Our dealers sell to councils and contractors who cut rough grass on banks and under trees, where a ride-on machine is unsafe.
We want a radio-controlled tracked diesel flail mower, 300 a year.

1. Cut 1200 mm wide, and at least 3500 m² an hour.
2. Cutting height set by one person with a hand tool, machine standing, from 30 mm or lower to 180 mm or higher.
3. Climb 15° banks continuously, and go up and down 30° banks for short stretches.
4. Footprint 1380 mm wide by 1560 mm long. The trailer bay allows 20 mm over either way. Height under 1 m.
5. Mass 356 kg, which is what the trailer's plate leaves for it.
6. The flails can be disengaged with the engine running, and then stand still within 10 s. The engine must not crank with them engaged.
7. Loss of signal, or the stop button, halts travel, holds the machine on the bank and shuts the engine down.
8. It works in tall growth and under low branches. The growth must be laid forward ahead of the flails and the engine protected. Whatever does this takes a 300 N push.
9. Wet grass, dust and grit, all season.
10. Any electrical supply above 12 V is 48 V, to suit our dealers' chargers.
11. Flails and the wearing parts of their drive are changed with hand tools, with rotor and engine left in place.
12. Middle of the market on price: cost matters, but not ahead of a season without breakdowns.
13. The maker is a general metalwork firm that cuts, forms, machines, welds and paints in house. It can buy castings, forgings, mouldings, extrusions, springs, rubber goods, drives and electrical units from ordinary trade suppliers.

## Design

## What the bank and the grass ask for

I take 410 kg as the working mass, my present estimate, so 4020 N. With an assumed rolling drag of 0.08 of the weight:

- 15° bank: 1040 + 310 N, or 64 N m at each sprocket (radius 95.5 mm at the track's cords).
- 30° bank: 2010 + 280 N, or 109 N m each.

A 15 hp air-cooled diesel gives 29 N m at 3600 rpm, 10.9 kW. With 3 kW taken for travel, about 8 kW is left for the flails.

## Driving the tracks from an engine that also mows

| Option | For | Against |
|---|---|---|
| Hydrostatic motors | Strong on banks | Pump, tank, cooler and hoses; parking brakes still needed |
| Belts and steering clutches | Cheap | Remote actuators for each side; cannot turn on the spot |
| Generator, battery, two electric gearmotors | Radio steering and fail-safe brakes come with the motors | Heavy; short-time limit on steep banks |

I choose electric drive at 48 V. A 2500 W generator feeds the rail. Four 12 V, 20 Ah batteries cover peaks. Each side has an 800 W motor with a 32:1 gearbox and a spring-applied brake. At 93 rpm a ten-tooth sprocket lays 600 mm of track a turn, so the machine does 3.4 km/h.

## Keeping the track's pull out of the gearbox

With the track set at 2 kN, peak torque adds 170 / 0.0955 = 1.78 kN to one run. The two runs leave the sprocket 62° apart, so it carries 5.0 kN. Its plane lies 142 mm outboard of the middle of the gearbox's sleeve. Hung on the gearbox alone, that is 5 kN and 710 N m on a unit rated for 4 kN overhung.

So each hub gets its own self-aligning bearing, 32.5 mm inboard of the sprocket's plane, on a 12.7 mm stand welded to the track beam and braced to the hull wall.

| Item, per side | Needs | Has |
|---|---|---|
| Motor and reducer, 15° | 64 N m | 73 N m rated |
| Motor and reducer, 30° | 109 N m | 170 N m peak |
| Gearbox bearings | 5 × 32.5 / 110 = 1.5 kN | 4 kN |
| Hub bearing 2210 | 5 + 1.5 = 6.5 kN | about 8 kN static |
| 30 mm shaft at the hub's shoulder | 1.48 kN × 91 mm = 135 N m; with 170 N m of torque, 75 MPa; the 1.5 mm fillet doubles the bending to about 100 MPa, reversed each turn | C45, yield above 300 MPa, endurance about 200 MPa |

The bearing's carrier finds its own centre before its screws are tightened, so the bearing and the gearbox do not fight each other.

## Setting the height without upsetting the belts

The obvious layout fixes the engine to the hull and tilts only the head. With the head's pivot at the rear of the engine bay, the distance from crankshaft to cross shaft would then change from 434 to 459 mm over the range. That is about 50 mm of extra belt for a clutch idler to take up before it can drive.

I put engine, generator and head on one deck that tilts from −5° to +6.2°. All belt centres stay fixed. The price is weight on the height screw: an estimated 1120 N m about the pivot, 481 mm away, or about 2.3 kN. An M16 screw has a lead angle of 2.5° and locks itself. Its 94 mm of travel takes 47 turns of a 24 mm socket, at about 7 N m with a friction of 0.15, which one person can do.

The blades' lowest point moves from about 20 to 199 mm above the floor.

## Flails, clutch and brake

Two belts run from a 108 mm engine pulley to a 150 mm one on the cross shaft. Two more drop from 140 to 105 mm at the rotor. That gives 3600 × 108/150 × 140/105 = 3456 rpm, and 55 m/s at the 151 mm tip radius.

Sixteen stations each carry one straight and two bent blades. They stand 74.3 mm apart, so the blades sweep 1200 mm; at 73 mm they would sweep only 1181. Neighbouring stations stand 90° or 180° apart, so each blade bolt draws out past the next station. Eight weights on the tube are ground down to balance the rotor.

A hand lever pulls a flat idler into the slack run through a spring, which follows the belts as they stretch. A second spring takes the idler away and presses a shoe into the cross pulley. A broken cable therefore brakes the flails. A switch that closes only in this position lies in series with the start relay. It could not block a pull starter, so the engine comes without one, and a slotted cover closes its fan.

## Materials and processes at 300 a year

| Family | Material | Process | What it asks of the shape |
|---|---|---|---|
| Walls, beams, hood, brackets, guards | S235, five thicknesses from 1.9 to 12.7 mm | Laser, brake, rolling | Flat outlines, inside bend radii near the sheet's thickness, 6 mm on the hood |
| Deck and cross tubes | S355 square tube, 3.2 mm wall | Sawn, welded | Square ends |
| Cage and front rail | S235 and S355 round tube | Bent, coped | One radius per hoop |
| Rollers and idlers, 2400 a year | Cast iron | Sand cast, turned | Tapered hollows, stock on seats |
| Shafts, hubs, pins | C45; S355 for the rotor's welded stubs | Turned | Steps from bar |
| Blades, 14,400 a year | C45 | Laser, bent, hardened, ground | Flat blanks |
| Front and rear flaps | Rubber, 6 mm | Laser | Flat |

I plan no dies or permanent moulds at this volume; the castings need only patterns. Engine, gearmotors, generator, tracks, pulleys, belts, bearings and electrical units are bought.

## Leads that cross a moving deck

The generator lead, the starter leads and the clutch cable cross from hull to deck near the pivot, where the movement is small. The controllers sit on the vented front wall of the rear box, with a filtered fan. Loss of signal or the stop switch drops every relay: the contactor opens, the track brakes close and the fuel is cut.

## Building and servicing

1. Weld and coat hull, deck, rotor and guards.
2. Fit wheels, motor controllers, gearmotors, hubs and sprockets to the hull, in that order. Slide the traction batteries in through the rear window.
3. Build up the deck with rotor, engine, generator and belts.
4. Lower the deck in, push in its two pivot pins and connect the height screw.
5. Fit tracks, the remaining electrics, controls, lid and cage.

Every belt pulley sits at a free shaft end, so belts come off with the shafts in place.

## Check against the brief

| Need | Verdict |
|---|---|
| 1200 mm cut | Met: the blades sweep 1200 mm |
| 3500 m²/h | Met on straight runs by speed and width: 3.36 km/h × 1.200 m = 4030, or 3630 with a tenth of overlap; with turns, and in rough grass on 8 kW, to be tested |
| Height 30 to 180 mm | Met: about 20 to 199 mm; at the lowest setting the skids clear a flat floor by only 2 mm |
| 15° continuous | Met on torque in a straight climb, 64 of 73 N m, if the assumed drag holds; turning on the bank to be tested |
| 30° for short stretches | To be tested: braking on the way down, tail first because nose first under 2° are left at the highest cut before it tips, grip on wet grass, motor heating and engine lubrication |
| Footprint | Met within the allowance: 1396 mm wide, 1548 mm long at the lowest cut. The side guard is 109 mm deep; at 119 mm the machine would be 1406 mm wide, 6 mm too much for the bay. The 4 mm left must cover welding, so the drawing must call for ISO 13920 class A, ±3 mm |
| Height under 1 m | Met: 880 mm |
| 356 kg | Missed: estimated 410 kg |
| Flails stop in 10 s, no cranking when engaged | Stop estimated at 7 s, to be tested. Interlock met: the electric starter is the only one, and it stays dead until the shoe is on the pulley |
| Halt, hold and shut down | Provided in the circuit; its response and holding on 30° to be tested. Each brake must hold 96 N m at its sprocket, which the gearmotor's order must state |
| Growth laid forward, engine protected, 300 N push | Tubes met, at most 165 MPa against a yield of 355: 300 N × 1255 mm / 4 = 94 N m on the front rail; the cage's single-bolt feet to be tested, and both rail and cage in tall growth and branches |
| Wet and dust | Sealed bearings, coated steel; to be tested |
| 48 V | Met: the supplies are 48, 12 and 5 V |
| Flails and belts changed in place | Bolts and belts come off with rotor and engine in place; tool access under the hood, and changing brake shoe, idlers and bearings in place, to be tested |
| Middle price, a season without breakdowns | Not costed: purchases and shop hours must be added up before release; the season to be tested |

Weak spots that I still have to settle:

- **Mass.** Gearmotors and batteries alone weigh 54 kg, about as much as the excess. The trailer's plate must be settled before release. The machine must lose 54 kg and whatever the other changes add, without its centre of mass moving forward, or the buyer must say whether a trailer plated for it will do.
- **Nose-over.** With the deck level, the centre of mass is estimated 212 mm behind the front idler and 320 mm up, so the machine tips forward at 33.5°. Going down 30° leaves 3.5°, and under 2° at the highest cut, where the centre lies 1120 × sin 6.2° / 4020 = 30 mm higher. The hood leaves the front idlers room to move forward by one track link only, 30 mm, which would leave about 7° with the deck level and 5° at the highest cut. So the machine must back down steep banks, head uphill, where it tips at about 54° at the highest cut and later at lower ones, and a yellow plate on the lid says so. A plate can be ignored: a tilt sensor must bar nose-first descents, or mass must move back.
- **No float.** The head does not follow the ground. With one skid on a hump, the worst deck weld is estimated at 275 MPa, and 335 MPa with 2 kN on a corner, against a yield of 355. That weld must be reinforced and worked out for a season of such knocks, which adds mass.
- **Remote stop.** The clutch is worked by hand. After a remote stop the flails run down with the engine, and that time is not yet known. An electric latch in the clutch cable must let go with the relays, so that the shoe stops the flails.
- **Guarding.** Both belt guards are open on their inboard side, and the main guard's face is cut away round the cross shaft's bearing. Both need closed backs that still let the belts off, and that gap must be covered. The slots and holes in their faces are 6 mm wide, as 16 or 18 mm would admit a finger, and nothing turns within 13 mm behind them.
- **Stones.** A rubber flap hangs behind the rotor, with the deck level almost to the blades' lowest point. At the lowest cut it ends 23 mm above that point, 44 mm off the floor. The hood's rear wall ends 30 mm lower than its front lip, so 55 mm of rubber hangs free, 75 mm from the blades. Level with the lip, 85 mm would hang 65 mm from them and could be swept in. What the flap stops is to be tested.

## Too heavy, and too ready to tip

The model that follows still lacks five things: 54 kg less mass, the stronger deck weld, the latch in the clutch cable, the closed belt guards and the safeguard against nosing over. All of them hold up release.

design.py (build123d, millimetres) builds the pieces and their assembly, and ends with product, the parts list, where each made piece names the folder of its shop programs. Its other words: bodies: what moves as one, the first standing still; joins: how the copies of a body hold; joints: a tree, each at 0 in the pose drawn; stops: copies that meet at the end of a range; loops: pins that close a linkage; couples: gears, screws, belts and cables; springs: their two ends; cables: drawn only; order: each copy with the way it comes from, and how far; show: about six seconds of the product at work; yearly: how many are made in a year; spec: the ratings, loads, sizes and flows of such a product; drives: what moves each axis. Part 1 of 5:

FILE: design.py
"""Radio-controlled tracked diesel flail mower, 1200 mm cut. x to the right, y forward from the rear wall, z up."""

import math
from functools import cache

from build123d import *


SIDES = (-1, 1)  # left, right
T2, T3, T5, T6, T12 = 1.9, 3.04, 4.76, 6.35, 12.7  # stock sheet and plate
BEND = {T2: 2, T3: 3, T5: 5}  # inside radius on the brake
SQUARE, BIG_SQUARE, SQUARE_WALL = 38.1, 50.8, 3.2  # frame tubes
CLEAR = {3: 3.4, 4: 4.5, 5: 5.5, 6: 6.6, 8: 9, 10: 11, 12: 13, 20: 20.5}  # ISO 273 holes
CLINCH = {4: (5.4, 7.9, 2), 5: (6.4, 8.7, 2), 6: (8.7, 11, 4)}  # self-clinching nuts: hole, body, height
PITCH = {3: 0.5, 4: 0.7, 5: 0.8, 6: 1, 8: 1.25, 10: 1.5, 12: 1.75, 16: 2, 20: 2.5, 22: 1.5}
KEYS = {25: (8, 7, 4, 3.3), 30: (8, 7, 4, 3.3), 35: (10, 8, 5, 3.3)}  # DIN 6885 by shaft: width, height, depth in the shaft and in the hub
SHAFT_END, SHAFT_BAR = 25, 31.75
COLLAR, COLLAR_HOLE = (12.5, 4), 13.5  # ISO 13918: the weld round an M10 stud, and the hole that clears it


def polar(radius, angle, centre=(0, 0)):
    return centre[0] + radius * math.cos(math.radians(angle)), centre[1] + radius * math.sin(math.radians(angle))


def heading(a, b):
    return math.degrees(math.atan2(b[1] - a[1], b[0] - a[0]))


def swung(point, centre, angle):
    return polar(math.dist(centre, point), heading(centre, point) + angle, centre)


def ring_of(count, radius, first=0, centre=(0, 0)):
    return [polar(radius, first + 360 * k / count, centre) for k in range(count)]


def tangent(a, ra, b, rb):
    """The direction of the outward normal of a band that runs anticlockwise from wheel a to wheel b."""
    return heading(a, b) - 90 + math.degrees(math.asin((ra - rb) / math.dist(a, b)))


def beside(points, gap):
    """The open polyline that lies gap to the left of the given one."""
    ways = [heading(a, b) for a, b in zip(points, points[1:])]
    corners = []
    for point, before, after in zip(points, ways[:1] + ways, ways + ways[-1:]):
        turn = (after - before + 180) % 360 - 180
        corners.append(polar(gap / math.cos(math.radians(turn / 2)), before + turn / 2 + 90, point))
    return corners


# Hull and rear box
WALL_X, HULL_LENGTH, HULL_Z, LEDGE_Z, LEDGE_WIDTH = 278, 982, 150, 412, 100
WALL_IN, LEDGE_X = WALL_X - T5, WALL_X + LEDGE_WIDTH
BOX_LENGTH, BOX_Z, BOX_TOP = 240, 177, 548
BOX_FLOOR, BOX_FRONT = BOX_Z + T3, BOX_LENGTH - T3
VENT, VENTS = (60, 7), [(x, z) for x in (-259, -244) for z in (235, 320, 390, 460)] + [(-229, 235), (-229, 320), (244, 460), (259, 460)]
FAN_AT, FAN, FAN_PITCH, FAN_HOLE, FAN_FILTER = (224, 230), (92, 25), 82.5, 88, 5  # blows in low on the right, and the air leaves by the vents and under the lid
LID_PLAY, LID_GAP, LID_RIM, LID_REAR, LID_TOP, LID_CREASE = 2, 5, 507, 558, 588, 115  # the lid lies on the rear wall, with play at the sides and a gap in front
LID_X, LID_Y = WALL_X + LID_PLAY, (-T2, BOX_LENGTH + LID_GAP + T2)
LID_SLOPE = heading((LID_Y[0], LID_REAR), (LID_CREASE, LID_TOP))
LID_SCREWS = [(s * 200, 537) for s in SIDES]
LID_STOPS = [(s * 220, LID_RIM - 5) for s in SIDES]
PLATE_SIZE, PLATE_Z, WINDOW = (400, 90), 298, (362, 83)  # the batteries come out singly through the window behind the name plate
PLATE_SCREWS, STOP_SCREWS = [(x, v * 36) for x in (-191, 191) for v in SIDES], [(0, v * 31) for v in SIDES]
PANEL_Y, PANEL_Z, PANEL_HOLE = (180, 130, 86, 44), 470, 22  # 22 mm panel controls
ANTENNA, TRANSMITTER = (200, 186), (8, 72)
SLOPE_PLATE, SLOPE_AT = (140, 80, 1), (-180, 182)  # tells the operator to back down steep banks

# Undercarriage
TRACK_X, TRACK_WIDTH, TRACK_PITCH, TRACK_LINKS, CARCASS, CORD, TREAD, GUIDE = 386, 180, 60, 37, 18, 14, 17, 20  # rubber track 180 x 60
SPROCKET, TEETH = (114, 254), 10
SPROCKET_R = TEETH * TRACK_PITCH / (2 * math.pi) - CORD
ROLLER_R, IDLER_R, WHEEL_WIDTH, RIM, HUB_R, DISH = 66, 96, 80, 12, 32, 6
ROLLERS = [(152 + 255 * k, TREAD + CARCASS + ROLLER_R) for k in range(3)]
IDLER = (846, TREAD + CARCASS + IDLER_R)
AXLE_D = 20
BEARING_D, BEARING_W, BEARING_PRESS = 47, 14, 0.02  # 6204 in an N7 seat
SPACER_D, SPACER_PLAY = 28, 0.5
SHIM_RING, AXLE_SHIMS = (20.1, 28, 1), 2  # DIN 988, as many as the beam's width leaves room for; each axle bolt clamps both legs, at 150 N m
BEAM_X, BEAM_Y, BEAM_Z = 444, (85, 888), (72, 183)
LEG_X, INNER_SPACER_X = WALL_X + T5, WALL_X + T5 + AXLE_SHIMS * SHIM_RING[2]
LOBE_Y, LOBE_Z, LOBE_SLOT = (760, 795, BEAM_Y[1] - 6), 100, (60, 22, 841)  # the wall backs the beam's inner leg at the idler; the slot's length, width and middle
GUSSET_Y = 620
TENSION_Z, TENSION_LUGS = 196, (487, 555)
FORK_Y, FORK_X, FORK_TAIL, ROD_HOLE = 715, WHEEL_WIDTH / 2 + 2 + T5, 70, 12.2
HUB_X, HUB_FLANGE, HUB_BOLTS, HUB_BORE, SPIGOT = 335, 10, 35, 30, 44
HUB_FACE = TRACK_X - T12 / 2 - HUB_X
HUB_LENGTH = HUB_FACE + T12
SLEEVE_X, DRIVE_SHAFT_X, MOTOR_RISE, MOTOR_BOLTS, MOTOR_PILOT = 284, 205, 161, 50, 62
DRIVE_D, DRIVE_BAR, DRIVE_FILLET = 35, 41.275, 1.5
DRIVE_KEYS = ((35, 56, DRIVE_D), (HUB_X - DRIVE_SHAFT_X + 34, 36, HUB_BORE))  # middle along the shaft, length, shaft

# Each sprocket's hub runs in a bearing of its own, on a stand that takes the track's pull into the beam and the box's front wall
HUB_BEARING, HUB_BEARING_X, HUB_RACE, ABUTMENT = (50, 90, 23), 342, 60, 57  # 2210 on an m5 seat: bore, outside, width
CIRCLIP, CIRCLIP_GROOVE = (47, 57, 2), 2.15  # DIN 471 50
CARRIER_D, CARRIER_BOSS, CARRIER_FLANGE, CARRIER_LENGTH = 136, 104, 15, 25
CARRIER_SCREWS = [polar(60, angle) for angle in (15, -15, -75, -105)]  # on the side of the pull, away from the track's guide lugs
STAND_X, STAND_TOP, STAND_SLOPE, STAND_LAND, STAND_HOLE, SOCKET_WAY = 340, 71, 12, 5, 80, 34
STAND_REAR, STAND_FRONT, STAND_FOOT = BEAM_Y[0] - SPROCKET[0], BOX_LENGTH + STAND_LAND - SPROCKET[0], BEAM_Z[1] - SPROCKET[1]
STAND = [(STAND_FRONT, STAND_FOOT), (STAND_FRONT, STAND_TOP - STAND_FRONT * math.tan(math.radians(STAND_SLOPE))), (0, STAND_TOP)]

# Cage
CAGE_X, CAGE_D, CAGE_WALL, CAGE_BEND, CAGE_Z = 351, 31.75, 1.9, 95, 864
CAGE_Y, CAGE_FOOT, CAGE_HEAD, CAGE_BARS = 612, 267, 244, 132  # middle, and half spans
FOOT_BOLT = 49

# Deck and its height screw
PIVOT, PIVOT_D, BUSH_D, BOSS_D, HULL_BOSS, DECK_BOSS = (345, 265), 20, 25, 38.1, 17, 40
PIVOT_SHIMS = 3  # as many a side as the two weldments leave room for
DECK_X, RAIL_X, PIN_HEAD = 250, 150, 5
DECK_REAR = PIVOT[0] + BOSS_D / 2
DECK_Z = PIVOT[1] + SQUARE / 2
BED_Z = DECK_Z + T5
HEIGHT_RANGE = (-5, 6.2)  # 20 to 200 mm cut
JACK_X, JACK_Y, JACK_GAP, JACK_REACH, TRUNNION_D, TRUNNION_FLAT = 0, 826, 30, 24, 25, 10
JACK_NUT, JACK_FOOT = (JACK_Y, PIVOT[1]), (JACK_Y - 7, HULL_Z + BIG_SQUARE / 2)  # it leans forward, so a socket's extension passes the tank at every height
JACK_AIM, CROSS_MEMBERS = heading(JACK_FOOT, JACK_NUT), (420, JACK_FOOT[0] - JACK_REACH - BIG_SQUARE / 2)
JACK_SPAN = [math.dist(JACK_FOOT, polar(JACK_Y - PIVOT[0], a, PIVOT)) for a in (HEIGHT_RANGE[0], 0, HEIGHT_RANGE[1])]
JACK_SEAT = TRUNNION_FLAT + 2.5
JACK_COLLAR, JACK_TOP = round(JACK_SPAN[0] - TRUNNION_D / 2 - JACK_SEAT, 1), round(JACK_SPAN[2] + TRUNNION_D / 2 - JACK_SEAT, 1)
HEAD_X = 613
HEAD_IN = HEAD_X - T5

# Engine, generator and belts
CRANK = (588, BED_Z + 146)
ENGINE_FEET = [(x, y) for x in (-70, 55) for y in (-122, 122)]
ENGINE_FOOT, PUSH_X, PUSH_LUG, PUSH_RISE = 138, (-60, 42), 802, 10  # two screws push the engine back in its slots, which tightens its belts
CROSS, ROTOR, GENERATOR = (1030, 495), (1265, 252), (928, 420)
ENGINE_PULLEY, CROSS_PULLEY, TOP_PULLEY, ROTOR_PULLEY, GENERATOR_PULLEY = 108, 150, 140, 105, 70  # datum diameters
B_BELT, A_BELT, GROOVES, GROOVE_ANGLE = (17, 11, 3.5), (13, 8, 2.8), 19, 38  # ISO 4183: top width, height, height over datum
MOWER_BELT = (17, 9.5, 3.5)  # 5L, wrapped, with aramid cords: runs in B grooves, and is made to slip in a clutch and to bend backward
PULLEY_WIDTH, MAIN_X, SIDE_X, GENERATOR_X = 44, 162, 687, 118
BRAKE_X = MAIN_X + 1.5 * GROOVES  # the cross pulley's third groove
GENERATOR_FACE, GENERATOR_BOLTS, GENERATOR_GUSSETS = 55, ring_of(3, 46, 90), (880, 976)
GENERATOR_SEAT, GENERATOR_RECESS, GENERATOR_THREAD = 2, 34, 16  # the nut is sunk in the pulley, clear of the slack main belts
COVER_X, COVER_R, COVER_SCREWS = (-165, -15), 68, [(-148, 1018), (-32, 1018)]
GUARD_X, GUARD_R, GUARD_Y, GUARD_Z = (105, 226), (68, 88), (663, 950), (382, 470)
GUARD_SCREWS = [(y, z) for y in GUARD_Y for z in GUARD_Z]
GUARD_SLOT = 6  # the belt guards' slots and holes are too narrow for a finger
SIDE_GUARD_X, SIDE_GUARD_R, SIDE_GUARD_DROP = (623, 732), (93, 85), 10
SIDE_WHEELS = [((y, z - SIDE_GUARD_DROP), radius) for (y, z), radius in zip((CROSS, ROTOR), SIDE_GUARD_R)]
GREASE_X, GREASE_HOLE = 644, 20
GUARD_POSTS = [polar(aside, heading(CROSS, ROTOR) + 90, polar(d, heading(CROSS, ROTOR), CROSS)) for d, aside in ((95, 34), (262, 26))]  # by the tight run, clear of the idler's whole swing
EAR_BOLT = (1124, 487)

# Clutch and brake: the lever's cable pulls the idler into the belts through the cable spring. The clutch spring takes it away
# and presses the shoe into the cross pulley, so a loose lever or a broken cable stops the flails
CLUTCH_R, IDLER_PULLEY_R, IDLER_SLEEVE = 70, 35, 50
CLUTCH_SLEEVE = 36  # shorter than the rim, so the bolt's head passes the generator belt
MAIN_SLACK = tangent(CRANK, ENGINE_PULLEY / 2, CROSS, CROSS_PULLEY / 2)
CLUTCH_DATUM, IDLER_DATUM, CLUTCH_PUSH, SIDE_PUSH = CLUTCH_R + B_BELT[2], IDLER_PULLEY_R + B_BELT[2], 78, 48  # the idlers press the slack runs in by so much
CLUTCH_IDLER = polar(190, MAIN_SLACK + 90, polar(ENGINE_PULLEY / 2 + CLUTCH_DATUM - CLUTCH_PUSH, MAIN_SLACK, CRANK))  # with the clutch closed
BELL, BELL_X, BELL_SWING, POST_X = (910, 440), 197.5, 16, GUARD_X[1] - T12
OPEN_IDLER, BELL_EYE, BELL_SPRING = swung(CLUTCH_IDLER, BELL, BELL_SWING), polar(80, 277, BELL), polar(80, 256, BELL)
SHOE_AT, SHOE_SPAN, SHOE_R, SHOE_BORE, SHOE_GRIP = 230, 26, (69, 81, 98), 9, 10  # 8 N m on the cross shaft stops the rotor in 7 s
SHOE_SCREWS = [polar(90, SHOE_AT + s * 8, CROSS) for s in SIDES]
CLUTCH_SWITCH, SWITCH_GAP = (952, 332), 2  # closed only while the bell crank lies on its brake
SPRING_POST, CABLE_STOP, KEEPER, KEEPER_X = (985, 304), (750, 345), (628, 372), 198
SPRING_ANCHOR, CABLE_ANCHOR, LEVER_ANCHOR, ANCHOR_TIP = (8, 25), (8, 22), (6, 22), 5  # DIN 1469: diameter, length; neck from the end
SPRING_X, CABLE_X = BELL_X + T6 + ANCHOR_TIP - SPRING_ANCHOR[1], BELL_X + CABLE_ANCHOR[1] - ANCHOR_TIP

# Side belts' tensioner and hand controls
SIDE_SLACK = tangent(CROSS, TOP_PULLEY / 2, ROTOR, ROTOR_PULLEY / 2)
SIDE_IDLER = polar(175, SIDE_SLACK + 90, polar(TOP_PULLEY / 2 + IDLER_DATUM - SIDE_PUSH, SIDE_SLACK, CROSS))
ARM_PIVOT, ARM_EDGE, ARM_SCREW = (1060, 392), 1040, (HEAD_X + PUSH_RISE, 355)
LEVER, LEVER_X, LEVER_LENGTH, LEVER_ROD, LEVER_TAIL, EYE_R = (187, 445), 346.5, 198, 12.7, 10, 48
LEVER_LEAN, LEVER_SWING, LEVER_PARK = 134, 56, 10  # back at STOP it leans outward into a plain notch
LEVER_LIFT, NOTCH_HOOK = 2, 20  # forward at WORK it leans into a hooked one, which lets go when it is pushed further
BRACKET_Y, BRACKET_TOP, BRACKET_WIDTH, BRACKET_BOLTS = (106, 268), 503, 46, [(352, 140), (352, 234)]
SHEAVE, SHEAVE_R, SHEAVE_SLEEVE = (130, LEVER[1]), 18, 24  # turns the wire forward; the lever draws 42 mm of it
SHEAVE_X = LEDGE_X - T3 - SHEAVE_SLEEVE / 2
THROTTLE, THROTTLE_X, THROTTLE_SCREWS, OUTRIGGER_Z = (128, 459), 411, [(20, -20), (20, 20)], 495

# Flail head
HOOD = [(1058, 160), (1058, 398), (1160, 452), (1332, 452), (1386, 428), (1428, 384), (1456, 318), (1497, 318), (1497, 190)]
HOOD_Z, HOOD_BEND = HOOD[2][1], 6
APRON, APRON_HALF, APRON_NOTCH = HOOD[-1], 584, 290  # the hood's lip is folded down between the skids
FLAP_T, FLAP_DROP, FLAP_STRIP = 6, 85, 25  # hangs to the blades' lowest point, and is too short to be swept into them
FLAP_SCREWS = [(184 * k, APRON[1] + FLAP_STRIP / 2) for k in range(-3, 4)]
REAR_HALF = HEAD_IN - 2  # the rear flap fills the width between the end plates; the hood's longer rear wall keeps it out of the blades
BACK_Y, BACK_Z = HOOD[0][0] - BIG_SQUARE / 2, HOOD[1][1] - BIG_SQUARE / 2
HATCH_Y, HATCH, PAN, HATCH_HOLE = 1247, (1040, 150), (990, 108, 18), (940, 80)
HATCH_SCREWS = [(x, y) for y in (-65, 65) for x in (-505, -178, 178, 505)]
SKID, SKID_BENDS, SKID_X = [(1088, 135), (1272, 66), (1445, 163), (1508, 275), (1512, 322)], (150, 120, 60), (587, 657)
SKID_STUD = 44
SKID_TABS = [(heading(a, b), polar(SKID_STUD, heading(a, b) + 90, polar(along, heading(a, b), a))) for a, b, along in zip(SKID, SKID[1:], (62, 122, 66))]
UCF_SIZE, UCF_BOLTS, UCF_FLANGE, UCF_HEIGHT, JOURNAL = 108, [(u * 41.5, v * 41.5) for u in SIDES for v in SIDES], 13, 38, 30  # UCF206, for M10 bolts
RING_BACK, LOCKING_Z, DROP_SLOT = 2, 32, 50
SHAFT_BRACKET_X, SHAFT_TUBE, SHAFT_TUBE_WALL, TUBE_FLOAT = 252, 57.15, 3, 2  # the tube slides in its left flange
RAIL_D, RAIL_WALL, RAIL_BEND, RAIL_FOOT, RAIL_LEAN, RAIL_HEIGHT, RAIL_BARS = 22.225, 1.9, 60, (1358, 333), 27, 322, (118, 218)
SOCKET_D, SOCKET_WALL, SOCKET_LENGTH, SOCKET_SCREWS = 28.575, 2.7, 82, (22, 62)
RAIL_HALF = HEAD_X + SOCKET_D / 2

# Rotor
ROTOR_D, ROTOR_WALL, ROTOR_HALF, STUB_D, STUB_SEAT = 88.9, 5, 593, 38.1, 35
DISC_T, DISC_SPAN, DISC_RECESS, DISC_PLAY = 10, 80, 4, 0.3  # two discs centre each stub in the tube
WEIGHT_X, WEIGHT_ANGLES = 520, (45, 135, 225, 315)  # ground down on the balancing machine to ISO 21940 G6.3
STATIONS, STATION_PITCH, BOLT_R = 16, 74.3, 68
# Stations stand in opposed pairs, each pair a quarter turn on, and the second half opposes the first: no force, couple or bow is left at speed.
STATION_ANGLES = [(180 * (k % 2) + 90 * (k // 2) + 180 * (2 * k // STATIONS)) % 360 for k in range(STATIONS)]
BLADE_WIDTH, BLADE_REACH, BLADE_KNEE, BLADE_FLARE, BLADE_BEND, BLADE_EDGE, BLADE_BEVEL, BLADE_LAND = 40, 83, 42, 45, 9.5, 40, 25, 0.5
BLADE_BUSH, BUSH_LENGTH, BLADE_HOLE, BLADE_PLAY = 19, 16, 19.5, 0.4

# Electrics
BATTERY = (77, 181, 167)  # 12 V 20 Ah
FENCE_HEIGHT, FENCE_REAR, RIBBON, RIBBON_SLOT = 100, 145, (100, 1.2), 88
PAD, PAD_PLACES = (25, 85, 6), (16, 150, 165)  # 9 thick when free: they take up cases that are 2 over or under size
BATTERY_Y = T5 + BATTERY[1] / 2
FENCE_X, FENCE_Y = BATTERY[2] + PAD[2], BATTERY_Y + BATTERY[1] / 2 + PAD[2]
BATTERY_Z = [BOX_FLOOR + RIBBON[1] + BATTERY[0] * (k + 0.5) for k in range(2)]  # they lie on their sides, two high and foot to foot
BATTERY_TOP = BATTERY_Z[1] + BATTERY[0] / 2
HOLD_BOLT, HOLD_RISE, CLAMP_RISE = 50, 31, 22
HOLD_SCREWS = [(s * HOLD_BOLT, BATTERY_TOP + HOLD_RISE) for s in SIDES]
SHELF_X, SHELF_Z, SHELF_Y = -105, BOX_FLOOR + T3, BOX_LENGTH + BATTERY[0] / 2 + 0.5
STARTER_TOP = SHELF_Z + BATTERY[2]
CLAMP_SCREWS = [(SHELF_X - 10 + s * HOLD_BOLT, STARTER_TOP + CLAMP_RISE) for s in SIDES]
CONTROLLER_X, CONTROLLER_Z, CONTROLLER_EARS = 135, 425, 92
TRAY_Z, TRAY_Y, TRAY_HALF, TRAY_SCREWS = 488, 128, 215, [(s * 200, 501) for s in SIDES]
BOARD, BOARD_AT, BOARD_HOLES, BOARD_LIFT = (110, 76, 1.6), (-130, 176), [(x, v * 33) for x in (-50, 0, 50) for v in SIDES], 8
BOARD_TERMINALS, BOARD_PLUG = [(x, -31) for x in (-36, -15, 15, 36)], (-42, 23.35)  # supply, contactor, fuel, starter; receiver
RECEIVER_AT, CONTACTOR_AT, FUSE_AT, SHUNT_AT, BREAKER_AT = [(x, 176) for x in (-52, 58, 101, 131, 170)]
REGULATOR_AT, REGULATOR_EARS, BLADE_FUSE_AT, BLADE_FUSE_EARS, RELAY_AT, EARS = (130, 325), 78, (25, 372), 26, (18, 295), 36
GENERATOR_LEAD, CLIP_X, CLIP_RISE, CLIP_TAB, CLIP_SCREW = 14, 104, 10, 1.5, 17
CLIPS = [(CLIP_X, y) for y in (470, 600, 725)]
GROMMET_AT, SIDE_GROMMET, TRAY_GROMMET, GROMMET_D = (0, 440), (243, 362), (0, 195), 50


# Sketches and features that many pieces share
def outline(points, plane=Plane.XY):
    """A closed outline through (u, v) or (u, v, corner radius)."""
    with BuildSketch(plane) as sketch:
        Polygon(*[p[:2] for p in points], align=None)
        for u, v, radius in (p for p in points if len(p) > 2 and p[2]):
            fillet(sketch.vertices().sort_by_distance((u, v, 0))[0], radius)
    return sketch.sketch


def folded(points, t, radii=None, plane=Plane.XY):
    """The section of a folded sheet, which lies to the left of the points; radii are inside radii."""
    near, far = [points[0]], beside(points, t)
    for k, radius in enumerate(radii or [BEND[t]] * (len(points) - 2), 1):
        left = (heading(points[k], points[k + 1]) - heading(points[k - 1], points[k])) % 360 < 180
        near.append((*points[k], radius + t * left))
        far[k] = (*far[k], radius + t * (not left))
    return outline([*near, points[-1], *far[::-1]], plane)


def wrap(wheels, grow=0):
    """The line of a taut band round (centre, radius) wheels, taken anticlockwise; a negative radius presses on its back."""
    normals = [tangent(*a, *b) for a, b in zip(wheels, wheels[1:] + wheels[:1])]
    with BuildLine() as line:
        for k, (centre, r) in enumerate(wheels):
            ahead, r_ahead = wheels[(k + 1) % len(wheels)]
            CenterArc(centre, abs(r + grow), normals[k - 1] + 180 * (r < 0), (normals[k] - normals[k - 1]) % 360 - 360 * (r < 0))
            Line(polar(r + grow, normals[k], centre), polar(r_ahead + grow, normals[k], ahead))
    return Wire(line.edges())


def holes(d, places):
    with Locations(*places):
        Circle(d / 2, mode=Mode.SUBTRACT)


def slots(length, width, places, angle=0):
    with Locations(*places):
        SlotOverall(length, width, rotation=angle, mode=Mode.SUBTRACT)


def petals(centre, radius, length, width, angles, lean=0):
    for angle in angles:
        slots(length, width, [polar(radius, angle, centre)], angle + lean)


def rod(d, a, b, mode=Mode.ADD):
    way = Vector(b) - Vector(a)
    with Locations(Plane(a, z_dir=way)):
        Cylinder(d / 2, way.length, align=(Align.CENTER, Align.CENTER, Align.MIN), mode=mode)


def bore(d, a, b):
    rod(d, a, b, Mode.SUBTRACT)


def block(x, y, z, radius=0, about=None, mode=Mode.ADD):
    """A box between the pairs x, y and z, with all its edges rounded, or those along one axis."""
    with BuildPart() as box:
        with Locations((sum(x) / 2, sum(y) / 2, sum(z) / 2)):
            Box(abs(x[1] - x[0]), abs(y[1] - y[0]), abs(z[1] - z[0]))
        if radius:
            fillet(box.edges().filter_by(about) if about else box.edges(), radius)
    add(box.part, mode=mode)


def turned(profile, mode=Mode.ADD):
    """Revolves (radius, z) corners about z."""
    revolve(outline(profile, Plane.XZ), Axis.Z, mode=mode)


def blind_thread(d, at, way, depth):
    """A tapped hole, with the tap drill's run-out and point under it."""
    core, drilled = (d - PITCH[d]) / 2, depth + 4 * PITCH[d]
    with BuildPart() as hole:
        turned([(0, 0), (d / 2, 0), (d / 2, depth), (core, depth), (core, drilled), (0, drilled + 0.6 * core)])
    add(Plane(at, z_dir=way) * hole.part, mode=Mode.SUBTRACT)


def key_seat(middle, length, d=SHAFT_END):
    width, height, depth, _ = KEYS[d]
    with BuildSketch(Plane.YZ.offset(d / 2 - depth)) as seat:
        with Locations((0, middle)):
            SlotOverall(length, width, rotation=90)
    extrude(seat.sketch, amount=height, mode=Mode.SUBTRACT)


def keyway(z, d=SHAFT_END):
    width, *_, depth = KEYS[d]
    block((0, d / 2 + depth), (-width / 2, width / 2), z, mode=Mode.SUBTRACT)


def pipe(points, d, radius, wall=0):
    with BuildPart() as bent:
        with BuildLine() as path:
            FilletPolyline(*points, radius=radius)
        with BuildSketch(Plane(points[0], z_dir=Vector(points[1]) - Vector(points[0]))):
            Circle(d / 2)
            if wall:
                Circle(d / 2 - wall, mode=Mode.SUBTRACT)
        sweep(path=path.wire())
    return bent.part


def sleeve(outside, inside, length, edge=0):
    with BuildPart() as part:
        with BuildSketch():
            Circle(outside / 2)
            Circle(inside / 2, mode=Mode.SUBTRACT)
        extrude(amount=length)
        if edge:
            chamfer(part.edges().filter_by(GeomType.CIRCLE), edge)
    return part.part


def square_tube(length, size=SQUARE, wall=SQUARE_WALL):
    with BuildPart() as tube:
        with BuildSketch():
            RectangleRounded(size, size, 2 * wall)
            RectangleRounded(size - 2 * wall, size - 2 * wall, wall, mode=Mode.SUBTRACT)
        extrude(amount=length)
    return tube.part


COPE = 0.3  # a coped tube ends this share of its radius short of the axis that it meets


def coped_bar(d, wall, half):
    with BuildPart() as bar:
        rod(d, (COPE * d / 2 - half, 0, 0), (half - COPE * d / 2, 0, 0))
        bore(d - 2 * wall, (-half, 0, 0), (half, 0, 0))
        for s in SIDES:
            bore(d, (s * half, 0, -d), (s * half, 0, d))
    return bar.part


# Hull
def side_wall(panel):
    start, rear, front = LOBE_Y
    lobe = [(start, HULL_Z), (rear, LOBE_Z, 15), (front, LOBE_Z, 15), (front, HULL_Z, 5)]
    with BuildPart() as wall:
        with BuildSketch():
            add(outline([(0, BOX_Z), (260, BOX_Z), (300, HULL_Z), *lobe, (HULL_LENGTH, HULL_Z, 15), (HULL_LENGTH, LEDGE_Z), (BOX_LENGTH, LEDGE_Z), (BOX_LENGTH, BOX_TOP), (0, BOX_TOP)]))
            holes(MOTOR_PILOT + 0.4, [SPROCKET])
            holes(CLEAR[10], ring_of(4, MOTOR_BOLTS, 45, SPROCKET))
            holes(CLEAR[PIVOT_D], [PIVOT])
            slots(*LOBE_SLOT[:2], [(LOBE_SLOT[2], IDLER[1])])
            if panel:
                holes(PANEL_HOLE + 0.4, [(y, PANEL_Z) for y in PANEL_Y])
        extrude(amount=T5)
    return wall.part


def make_left_wall():
    return side_wall(panel=True)


def make_right_wall():
    return side_wall(panel=False)


def make_ledge():
    with BuildPart() as ledge:
        with BuildSketch():
            add(outline([(0, 0), (LEDGE_WIDTH, 0, 45), (LEDGE_WIDTH, HULL_LENGTH, 8), (0, HULL_LENGTH)]))
            holes(CLEAR[10], [(CAGE_X - WALL_X, CAGE_Y + s * CAGE_FOOT + FOOT_BOLT) for s in SIDES])
            holes(CLEAR[10], [(20, 918), (20, 966)])
            slots(15, CLEAR[8], [(x - WALL_X, y) for x, y in BRACKET_BOLTS])
        extrude(amount=T5)
    return ledge.part


PLATE_FIXINGS = [(x, PLATE_Z + z) for x, z in PLATE_SCREWS]
CONTROLLER_SCREWS = [(s * CONTROLLER_X + u * CONTROLLER_EARS, CONTROLLER_Z) for s in SIDES for u in SIDES]
REGULATOR_SCREWS = [(REGULATOR_AT[0] + u * REGULATOR_EARS, REGULATOR_AT[1]) for u in SIDES]
BLADE_FUSE_SCREWS = [(BLADE_FUSE_AT[0] + u * BLADE_FUSE_EARS, BLADE_FUSE_AT[1]) for u in SIDES]
RELAY_SCREWS = [(RELAY_AT[0], RELAY_AT[1] + v * BLADE_FUSE_EARS) for v in SIDES]
FAN_CORNERS = [(u * FAN_PITCH / 2, v * FAN_PITCH / 2) for u in SIDES for v in SIDES]
FAN_SCREWS = [(FAN_AT[0] + u, FAN_AT[1] + v) for u, v in FAN_CORNERS]


def make_box_back():
    with BuildPart() as back:
        extrude(folded([(0, BOX_TOP), (0, BOX_Z), (BOX_LENGTH, BOX_Z)], T3, plane=Plane.YZ), amount=WALL_IN, both=True)
        for d, places in ((CLINCH[4][0], PLATE_FIXINGS), (CLINCH[5][0], LID_SCREWS), (CLEAR[6], LID_STOPS + HOLD_SCREWS)):
            for x, z in places:
                bore(d, (x, 0, z), (x, T3, z))
        with BuildSketch(Plane.XZ):
            with Locations((0, PLATE_Z)):
                RectangleRounded(*WINDOW, 3)
        extrude(amount=-T3, mode=Mode.SUBTRACT)
        with BuildSketch(Plane.XY.offset(BOX_Z)):  # drains
            with Locations(*[(s * 130, 215) for s in SIDES]):
                Circle(4)
        extrude(amount=T3, mode=Mode.SUBTRACT)
    return back.part


def make_box_front():
    with BuildPart() as front:
        with BuildSketch():
            add(outline([(-WALL_IN, BOX_FLOOR), (WALL_IN, BOX_FLOOR), (WALL_IN, BOX_TOP), (-WALL_IN, BOX_TOP)]))
            holes(CLEAR[4], BLADE_FUSE_SCREWS + RELAY_SCREWS + FAN_SCREWS)
            holes(CLEAR[5], TRAY_SCREWS + CONTROLLER_SCREWS + REGULATOR_SCREWS)
            holes(CLEAR[6], LID_SCREWS)  # the lid's front screws stand in these as pegs
            holes(CLINCH[6][0], CLAMP_SCREWS)
            holes(GROMMET_D, [GROMMET_AT, SIDE_GROMMET])
            holes(FAN_HOLE, [FAN_AT])
            slots(*VENT, VENTS, 90)
        extrude(amount=T3)
    return front.part


def make_cross_member():
    return square_tube(2 * WALL_IN, BIG_SQUARE)


def make_hull_boss():
    return sleeve(BOSS_D, PIVOT_D, HULL_BOSS)


def make_jack_lug():
    with BuildPart() as lug:
        with BuildSketch():
            add(outline([(-JACK_REACH, -19), (21, -19, 16), (21, 19, 16), (-JACK_REACH, 19)]))
            holes(TRUNNION_D + 0.3, [(0, 0)])
        extrude(amount=T6)
    return lug.part


def track_beam(side):
    (rear, front), (low, top) = BEAM_Y, BEAM_Z
    with BuildPart() as beam:
        extrude(folded([(BEAM_X, low), (BEAM_X, top), (WALL_X, top), (WALL_X, low)], T5, plane=Plane.XZ.offset(-front)), amount=front - rear)
        with BuildSketch(Plane.YZ):
            add(outline([(rear, top + 1), (rear, top - 12), (rear + 46, low, 6), (front, low, 15), (front, top + 1)]))
            holes(CLEAR[AXLE_D], ROLLERS)
            slots(2 * (front - IDLER[0] + 55), CLEAR[AXLE_D], [(front, IDLER[1])])
        extrude(amount=BEAM_X + 1, mode=Mode.INTERSECT)
        block((TRACK_X - 30, TRACK_X + 30), (rear - 20, 210), (top - T5, top), 10, Axis.Z, Mode.SUBTRACT)
        block((TRACK_X - FORK_X - 1, TRACK_X + FORK_X + 1), (FORK_Y - 25, front + 20), (top - T5, top), 5, Axis.Z, Mode.SUBTRACT)
        if side < 0:
            mirror(about=Plane.YZ, mode=Mode.REPLACE)
    return beam.part


def make_left_beam():
    return track_beam(-1)


def make_right_beam():
    return track_beam(1)


def make_gusset():
    with BuildPart() as gusset:
        extrude(outline([(0, 0), (55, 0), (55, 8), (8, 48), (0, 48)]), amount=T5)
    return gusset.part


def make_bearing_stand():  # its notches let a socket through to the gearmotor's bolts
    foot, knee, top = STAND
    with BuildPart() as stand:
        with BuildSketch() as sketch:
            add(outline([(STAND_REAR, STAND_FOOT), foot, (*knee, BEND[T5] + T5 + STAND_LAND), (*top, 6), (STAND_REAR, 0)]))
            holes(STAND_HOLE, [(0, 0)])
            petals((0, 0), MOTOR_BOLTS / 2, MOTOR_BOLTS + SOCKET_WAY, SOCKET_WAY, (45, -45, -135))
            fillet(sketch.vertices().group_by(lambda corner: round(math.hypot(corner.X, corner.Y)))[0], 3)
            holes(8, CARRIER_SCREWS)
        extrude(amount=T12)
    return stand.part


def make_stand_brace():  # boxes the stand to the wall, and is the beam's rear gusset too
    with BuildPart() as brace:
        extrude(folded(beside(STAND, STAND_LAND), T5), amount=STAND_X - T12 - WALL_X, dir=(0, 0, 1))
    return brace.part


def make_tension_lug():
    rise = TENSION_Z - BEAM_Z[1]
    with BuildPart() as lug:
        with BuildSketch():
            add(outline([(-24, 0), (24, 0), (24, 2 * rise + 2, 8), (-24, 2 * rise + 2, 8)]))
            holes(CLEAR[12], [(0, rise)])
        extrude(amount=T6)
    return lug.part


def make_battery_fence():
    x, y = FENCE_X + T3, FENCE_Y + T3
    with BuildPart() as fence:
        extrude(folded([(x, FENCE_REAR), (x, y), (-x, y), (-x, FENCE_REAR)], T3), amount=FENCE_HEIGHT)
        with BuildSketch(Plane.XZ.offset(-y)):
            with Locations(*[(s * BATTERY[2] / 2, RIBBON_SLOT - 2) for s in SIDES]):
                Rectangle(RIBBON[0] + 1, 4)
        extrude(amount=T3, mode=Mode.SUBTRACT)
    return fence.part


def make_battery_ribbon():  # pulled at the window, it lifts the lower battery to the sill
    t, front, tail = RIBBON[1], FENCE_Y + T3, BATTERY[0] - 5
    with BuildPart() as ribbon:
        extrude(outline([(T3, tail), (T3, 0, BEND[T3]), (FENCE_Y, 0), (FENCE_Y, RIBBON_SLOT - t), (front + t, RIBBON_SLOT - t), (front + t, FENCE_HEIGHT + t),
                         (FENCE_Y - t, FENCE_HEIGHT + t), (FENCE_Y - t, t), (T3 + t, t, BEND[T3] - t), (T3 + t, tail)], Plane.YZ), amount=RIBBON[0] / 2, both=True)
        block((-RIBBON[0], RIBBON[0]), (FENCE_Y, front), (RIBBON_SLOT, FENCE_HEIGHT), mode=Mode.SUBTRACT)
    return ribbon.part


def make_battery_pad():
    with BuildPart() as pad:
        block((-PAD[0] / 2, PAD[0] / 2), (-PAD[1], 0), (0, PAD[2]))
    return pad.part


def make_battery_stop():
    with BuildPart() as stop:
        with BuildSketch():
            RectangleRounded(25, 74, 2)
            holes(4, STOP_SCREWS)
        extrude(amount=T5)
    return stop.part


def hold_down(half, rise):
    """An angle that is pushed down on the batteries and bolted through its slots."""
    with BuildPart() as hold:
        extrude(folded([(0, rise + 15), (0, 0), (48, 0)], T3, plane=Plane.YZ), amount=half, both=True)
        with BuildSketch(Plane.XZ):
            with Locations(*[(s * HOLD_BOLT, rise) for s in SIDES]):
                SlotOverall(18, CLEAR[6], rotation=90)
        extrude(amount=-T3, mode=Mode.SUBTRACT)
    return hold.part


def make_battery_hold():
    return hold_down(150, HOLD_RISE)


def make_battery_clamp():
    return hold_down(64, CLAMP_RISE)


def make_battery_shelf():
    x, y, corner = BATTERY[1] / 2 + BEND[T3] + T3, BATTERY[0] + 1 + BEND[T3] + T3, BEND[T3] + T3 + 1
    with BuildPart() as shelf:
        extrude(folded([(0, -T3), (y, -T3), (y, 24)], T3, plane=Plane.YZ), amount=x - corner, both=True)
        extrude(folded([(-x, 24), (-x, -T3), (x, -T3), (x, 24)], T3, plane=Plane.XZ), amount=corner - y)
    return shelf.part


BOARD_SCREWS = [(BOARD_AT[0] + x, BOARD_AT[1] + y) for x, y in BOARD_HOLES]
EAR_SCREWS = [(x, y + s * EARS) for x, y in (RECEIVER_AT, CONTACTOR_AT, FUSE_AT, SHUNT_AT, BREAKER_AT) for s in SIDES]


def make_tray():
    with BuildPart() as tray:
        extrude(folded([(TRAY_Y, -T3), (BOX_FRONT, -T3), (BOX_FRONT, 25)], T3, plane=Plane.YZ), amount=TRAY_HALF, both=True)
        for d, places in ((3, BOARD_SCREWS), (CLEAR[4], EAR_SCREWS), (GROMMET_D, [TRAY_GROMMET])):
            for x, y in places:
                bore(d, (x, y, -T3), (x, y, 0))
        for x, z in TRAY_SCREWS:
            bore(CLEAR[5], (x, BOX_FRONT - T3, z - TRAY_Z), (x, BOX_FRONT, z - TRAY_Z))
    return tray.part


def make_relay_board():
    with BuildPart() as board:
        with BuildSketch():
            Rectangle(*BOARD[:2])
            holes(3.2, BOARD_HOLES)
        extrude(amount=BOARD[2])
    return board.part


LID = [(LID_Y[1], LID_RIM), (LID_Y[1], LID_TOP), (LID_CREASE, LID_TOP), (LID_Y[0], LID_REAR), (LID_Y[0], LID_RIM)]


def make_lid():
    with BuildPart() as lid:
        extrude(folded(LID, T2, plane=Plane.YZ), amount=LID_X, both=True)
        for x, z in LID_SCREWS:
            bore(CLEAR[5], (x, LID_Y[0], z), (x, 0, z))
            bore(CLINCH[5][0], (x, LID_Y[1] - T2, z), (x, LID_Y[1], z))
    return lid.part


def make_lid_cheek():
    with BuildPart() as cheek:
        extrude(outline([LID[0], *[(*p, BEND[T2] + T2) for p in LID[1:-1]], LID[-1]]), amount=T2)
    return cheek.part


def make_slope_plate():
    with BuildPart() as plate:
        with BuildSketch():
            RectangleRounded(*SLOPE_PLATE[:2], 5)
        extrude(amount=SLOPE_PLATE[2])
    return plate.part


def make_name_plate():
    with BuildPart() as plate:
        with BuildSketch():
            RectangleRounded(*PLATE_SIZE, 5)
            holes(CLEAR[4], PLATE_SCREWS + STOP_SCREWS)
        extrude(amount=T2)
    return plate.part


# Undercarriage
LAND = 7  # half its width


def dish(radius, over=0):
    """The cast hollow in a wheel's face, which reaches that far over the face."""
    w = WHEEL_WIDTH / 2
    return [(HUB_R - over / 4, w + over), (HUB_R + DISH / 4, w - DISH, 3), (radius - 8 - DISH / 4, w - DISH, 3), (radius - 8 + over / 4, w + over)]


def wheel(radius):
    """A twin-rim wheel that straddles the track's guide lugs, with a bearing seat at each end and a land between that centres the spacer."""
    w, seat = WHEEL_WIDTH / 2, (BEARING_D - BEARING_PRESS) / 2
    half = [(SPACER_D / 2 + SPACER_PLAY / 2, LAND), (20, LAND + 4), (20, w - BEARING_W), (seat, w - BEARING_W), (seat, w - 0.8), (seat + 0.8, w), *dish(radius), (radius - 1.5, w), (radius, w - 1.5), (radius, w - RIM), (HUB_R, w - RIM - 3, 5)]
    with BuildPart() as part:
        turned([*half, (HUB_R - 0.7, 0), *[(p[0], -p[1], *p[2:]) for p in half[::-1]]])
    return part.part


def make_roller():
    return wheel(ROLLER_R)


def make_idler():
    return wheel(IDLER_R)


def make_inner_spacer():
    return sleeve(SPACER_D, CLEAR[AXLE_D], TRACK_X - WHEEL_WIDTH / 2 - INNER_SPACER_X, 0.8)


def make_middle_spacer():
    return sleeve(SPACER_D, CLEAR[AXLE_D], WHEEL_WIDTH - 2 * BEARING_W, 0.4)


def make_outer_spacer():
    return sleeve(SPACER_D, CLEAR[AXLE_D], BEAM_X - T5 - TRACK_X - WHEEL_WIDTH / 2, 0.4)


def make_fork_cheek():  # its tail bears under the beam's top and takes the moment of the rod's offset, so the rod only pushes
    back, rise = FORK_Y - IDLER[0], TENSION_Z - IDLER[1]
    tail, web = back - FORK_TAIL, BEAM_Z[1] - T5 - 0.3 - IDLER[1]
    with BuildPart() as cheek:
        with BuildSketch():
            add(outline([(tail, web, 3), (tail, web - 22, 6), (-14, -25, 15), (25, -25, 15), (25, 18, 15), (back + 40, rise + 13, 15), (back, rise + 13), (back, web, 3)]))
            holes(SPACER_D + SPACER_PLAY, [(0, 0)])
        extrude(amount=T5)
    return cheek.part


def make_fork_bridge():
    with BuildPart() as bridge:
        with BuildSketch():
            Rectangle(2 * (FORK_X - T5), 25)
            holes(ROD_HOLE, [(0, 0)])
        extrude(amount=T12)
    return bridge.part


TOOTH_TIP, TOOTH_ROOT_W, TOOTH_TIP_W = 98, 13, 5


def make_sprocket():
    with BuildPart() as sprocket:
        with BuildSketch():
            Circle(SPROCKET_R)
            with PolarLocations(0, TEETH):
                add(outline([(SPROCKET_R - 4, -TOOTH_ROOT_W), (TOOTH_TIP, -TOOTH_TIP_W, 3), (TOOTH_TIP, TOOTH_TIP_W, 3), (SPROCKET_R - 4, TOOTH_ROOT_W)]))
            petals((0, 0), 61, 34, 16, range(0, 360, 60), 90)
            holes(SPIGOT + 0.3, [(0, 0)])
            holes(CLEAR[10], ring_of(4, HUB_BOLTS, 45))
        extrude(amount=T12)
    return sprocket.part


HUB_GROOVE, HUB_SEAT = (HUB_BEARING_X - HUB_X - CIRCLIP_GROOVE, HUB_BEARING_X - HUB_X), HUB_BEARING_X - HUB_X + HUB_BEARING[2]


def make_sprocket_hub():
    r, flange, lead = HUB_BORE / 2, HUB_FACE - HUB_FLANGE, DRIVE_FILLET + 0.2
    seat, (near, far) = (HUB_BEARING[0] + BEARING_PRESS) / 2, HUB_GROOVE
    with BuildPart() as hub:
        turned([(r, lead), (r + lead, 0), (seat - 1, 0), (seat, 1), (seat, near), (CIRCLIP[0] / 2, near), (CIRCLIP[0] / 2, far), (seat, far), (seat, HUB_SEAT), (ABUTMENT / 2, HUB_SEAT), (ABUTMENT / 2, flange),
                (45, flange), (46, flange + 1), (46, HUB_FACE), (SPIGOT / 2, HUB_FACE), (SPIGOT / 2, HUB_LENGTH - 1), (SPIGOT / 2 - 1, HUB_LENGTH), (r, HUB_LENGTH)])
        keyway((0, HUB_LENGTH), HUB_BORE)
        for x, y in ring_of(4, HUB_BOLTS, 45):
            bore(10, (x, y, flange), (x, y, HUB_FACE))
    return hub.part


def make_bearing_carrier():  # it centres itself on the bearing before its screws are tightened; the outer ring slides in its greased G7 bore
    r, boss, rim = (HUB_BEARING[1] + SLIP) / 2, CARRIER_BOSS / 2, CARRIER_D / 2
    with BuildPart() as carrier:
        turned([(r, 1), (r + 1, 0), (rim - 0.5, 0), (rim, 0.5), (rim, CARRIER_FLANGE - 0.5), (rim - 0.5, CARRIER_FLANGE), (boss, CARRIER_FLANGE),
                (boss, CARRIER_LENGTH - 1), (boss - 1, CARRIER_LENGTH), (r + 1, CARRIER_LENGTH), (r, CARRIER_LENGTH - 1)])
        for x, y in CARRIER_SCREWS:
            bore(CLEAR[8], (x, y, 0), (x, y, CARRIER_FLANGE))
    return carrier.part


def stepped_shaft(steps, edge=1, root=0):
    """Turns (diameter, end) steps from z = 0, with a lead-in at both ends and a fillet of radius root at the foot of each shoulder."""
    corners = []
    for (d, end), (ahead, _) in zip(steps, steps[1:]):
        corners += [(d / 2, end, root * (d < ahead)), (ahead / 2, end, root * (ahead < d))]
    first, last, length = steps[0][0] / 2, steps[-1][0] / 2, steps[-1][1]
    turned([(0, 0), (first - edge, 0), (first, edge), *corners, (last, length - edge), (last - edge, length), (0, length)])


SLIP = 0.02  # taken off a shaft for a slip fit
END_TAP, DRIVE_TAP = 24, 28
DRIVE_SHAFT = HUB_X + HUB_LENGTH - 1 - DRIVE_SHAFT_X


def make_drive_shaft():  # a bolt at each end draws the gearmotor's sleeve and the hub against its collar
    with BuildPart() as shaft:
        stepped_shaft([(DRIVE_D - SLIP, SLEEVE_X - DRIVE_SHAFT_X), (DRIVE_BAR, HUB_X - DRIVE_SHAFT_X), (HUB_BORE - SLIP, DRIVE_SHAFT)], root=DRIVE_FILLET)
        for seat in DRIVE_KEYS:
            key_seat(*seat)
        for end, way in ((0, 1), (DRIVE_SHAFT, -1)):
            blind_thread(12, (0, 0, end), (0, 0, way), DRIVE_TAP)
    return shaft.part


# Cage and brush rail
CAGE_PATH = [(-CAGE_FOOT, 1.5, 0), (-CAGE_HEAD, CAGE_Z - LEDGE_Z, 0), (CAGE_HEAD, CAGE_Z - LEDGE_Z, 0), (CAGE_FOOT, 1.5, 0)]
RAIL_PATH = [(-RAIL_HALF, 0, 0), (-RAIL_HALF, RAIL_HEIGHT, 0), (RAIL_HALF, RAIL_HEIGHT, 0), (RAIL_HALF, 0, 0)]


def make_cage_hoop():
    return pipe(CAGE_PATH, CAGE_D, CAGE_BEND, CAGE_WALL)


def make_cage_bar():
    return coped_bar(CAGE_D, CAGE_WALL, CAGE_X)


def make_cage_foot():
    with BuildPart() as foot:
        with BuildSketch():
            add(outline([(-24, -26, 6), (24, -26, 6), (24, FOOT_BOLT + 24, 6), (-24, FOOT_BOLT + 24, 6)]))
            holes(CAGE_D + 0.35, [(0, 0)])
            holes(CLEAR[10], [(0, FOOT_BOLT)])
        extrude(amount=T5)
    return foot.part


def make_rail_hoop():
    return pipe(RAIL_PATH, RAIL_D, RAIL_BEND, RAIL_WALL)


def make_rail_bar():
    return coped_bar(RAIL_D, RAIL_WALL, RAIL_HALF)


def make_rail_socket():
    with BuildPart() as socket:
        add(sleeve(SOCKET_D, SOCKET_D - 2 * SOCKET_WALL, SOCKET_LENGTH))
        for z in SOCKET_SCREWS:
            bore(8.5, (0, 0, z), (0, -SOCKET_D, z))
    return socket.part


# Deck
def make_deck_tube():
    return square_tube(2 * DECK_X)


def make_deck_rail():
    return square_tube(HOOD[0][0] - DECK_REAR - SQUARE)

def make_deck_riser():
    return square_tube(BACK_Z - BIG_SQUARE / 2 - DECK_Z)


def make_jack_beam():
    return square_tube(2 * RAIL_X - SQUARE)


def make_deck_boss():
    return sleeve(BOSS_D, BUSH_D, DECK_BOSS)


PIN_END_X = DECK_X - DECK_BOSS - 0.5
PIVOT_PIN = PIN_HEAD + WALL_X - PIN_END_X


def make_pivot_pin():
    with BuildPart() as shaft:
        stepped_shaft([(30, PIN_HEAD), (PIVOT_D - 0.05, PIVOT_PIN)])
        blind_thread(8, (0, 0, PIVOT_PIN), (0, 0, -1), 18)
    return shaft.part


def make_engine_bed():
    left, right, window = -RAIL_X - 12, GUARD_X[1], JACK_Y - JACK_REACH + 2
    with BuildPart() as bed:
        with BuildSketch():
            add(outline([(left, 440, 10), (-left, 440, 10), (-left, 575), (right, 575), (right, 1000, 10), (left, 1000, 10)]))
            add(outline([(-105, 505, 20), (80, 505, 20), (80, 670, 20), (-105, 670, 20)]), mode=Mode.SUBTRACT)
            add(outline([(-120, window, 20), (35, window, 10), (35, 975, 20), (-120, 975, 20)]), mode=Mode.SUBTRACT)
            slots(31, CLEAR[10], [(x, CRANK[0] + y) for x, y in ENGINE_FEET], 90)
            holes(4, [(x + CLIP_SCREW, y) for x, y in CLIPS])
        extrude(amount=T5)
    return bed.part


TRUNNION_HALF = JACK_GAP / 2 + T6 + 0.2


def trunnion():
    r, h = TRUNNION_D / 2, TRUNNION_HALF
    turned([(0, -h - 4), (15.5, -h - 4), (15.5, -h), (r, -h), (r, h), (11.95, h), (11.95, h + 1.3), (r, h + 1.3), (r, h + 3.2), (r - 0.8, h + 4), (0, h + 4)])  # groove for DIN 471 25


def make_jack_nut():
    with BuildPart() as barrel:
        trunnion()
        bore(16, (0, -TRUNNION_D, 0), (0, TRUNNION_D, 0))
    return barrel.part


def make_jack_foot():
    with BuildPart() as barrel:
        trunnion()
        for s in SIDES:
            block((-TRUNNION_D, TRUNNION_D), (s * TRUNNION_FLAT, s * TRUNNION_D), (-13, 13), mode=Mode.SUBTRACT)
        bore(12, (0, -TRUNNION_D, 0), (0, TRUNNION_D, 0))
    return barrel.part


JACK_JOURNAL, JACK_TAIL, JACK_HEAD, JACK_PIN = JACK_SEAT + TRUNNION_FLAT + 0.3, 16, 24, (4, 15.5)  # the pin's diameter and height in the nut


def make_jack_screw():  # M16 locks itself; the nut pinned on its end is its upper stop and takes the 24 mm socket
    low, top = -JACK_JOURNAL, JACK_TOP + JACK_HEAD
    with BuildPart() as screw:
        turned([(0, low - JACK_TAIL), (4, low - JACK_TAIL), (5, low - JACK_TAIL + 1), (5, low - 3), (3.9, low - 3), (3.9, low), (5.97, low), (5.97, 0), (11, 0), (11, JACK_COLLAR),
                (6.5, JACK_COLLAR), (6.5, JACK_COLLAR + 4), (8, JACK_COLLAR + 4), (8, top - 1.5), (6.5, top), (0, top)])
        bore(JACK_PIN[0], (-8, 0, JACK_TOP + JACK_PIN[1]), (8, 0, JACK_TOP + JACK_PIN[1]))
    return screw.part


def make_generator_bracket():
    foot = BED_Z - GENERATOR[1]
    with BuildPart() as bracket:
        with BuildSketch():
            add(outline([(-68, foot), (68, foot), (68, 66, 45), (-68, 66, 45)]))
            slots(66, 52, [(0, 0)])
            slots(21, CLEAR[8], GENERATOR_BOLTS)
        extrude(amount=T6)
    return bracket.part


def post(height, d, width=30, t=T6, lower=()):
    """An upright with a hole at the origin, and more at the distances in lower."""
    with BuildPart() as part:
        with BuildSketch():
            add(outline([(-width / 2, -height), (width / 2, -height), (width / 2, width / 2, 6), (-width / 2, width / 2, 6)]))
            holes(d, [(0, -drop) for drop in (0, *lower)])
        extrude(amount=t)
    return part.part


def make_guard_post():
    return post(GUARD_Z[1] - BED_Z, 6, lower=[GUARD_Z[1] - GUARD_Z[0]])


def make_bell_post():
    """Carries the bell crank, its switch and the front of the belt guard."""
    rear, front, top = GUARD_Y[1] - 15, GUARD_Y[1] + 18, GUARD_Z[1] + 15
    with BuildPart() as part:
        with BuildSketch():
            add(outline([(rear, BED_Z), (front, BED_Z), (front, top, 6), (rear, top, 6), (BELL[0] - 18, BELL[1] + 10, 12), (BELL[0] - 18, BELL[1] - 10, 12), (rear, BELL[1] - 55, 10)]))
            holes(12, [BELL])
            holes(12.4, [CLUTCH_SWITCH])
            holes(6, GUARD_SCREWS[2:])
        extrude(amount=T12)
    return part.part


def make_cable_stop():
    return post(CABLE_STOP[1] - BED_Z, 8, 22, T12)


def make_cable_tab():
    return post(SHEAVE[1] - SHEAVE_R - LEDGE_Z - T3, 8, 17, T12)


def make_keeper_post():
    return post(KEEPER[1] - BED_Z, 10, 24, T12)


def make_spring_post():
    return post(SPRING_POST[1] - BED_Z, SPRING_ANCHOR[0], 26)


def make_bell_crank():
    hub = (BELL, 23)
    with BuildPart() as crank:
        with BuildSketch():
            make_face(wrap([hub, (OPEN_IDLER, 17)]))
            make_face(wrap([hub, (BELL_SPRING, 11), (CLUTCH_SWITCH, 12)]))
            make_face(wrap([hub, *[(at, 7.5) for at in SHOE_SCREWS[::-1]]]))
            holes(28.3, [BELL])
            holes(CLEAR[12], [OPEN_IDLER])
            holes(SPRING_ANCHOR[0], [BELL_EYE, BELL_SPRING])
            holes(5, SHOE_SCREWS)
        extrude(amount=T6)
    return crank.part


def make_clutch_spacer():
    return sleeve(25, CLEAR[12], BELL_X - MAIN_X - CLUTCH_SLEEVE / 2, 0.4)


def make_bell_boss():
    return sleeve(28, BLADE_BUSH + 0.15, BUSH_LENGTH - 0.4, 0.4)
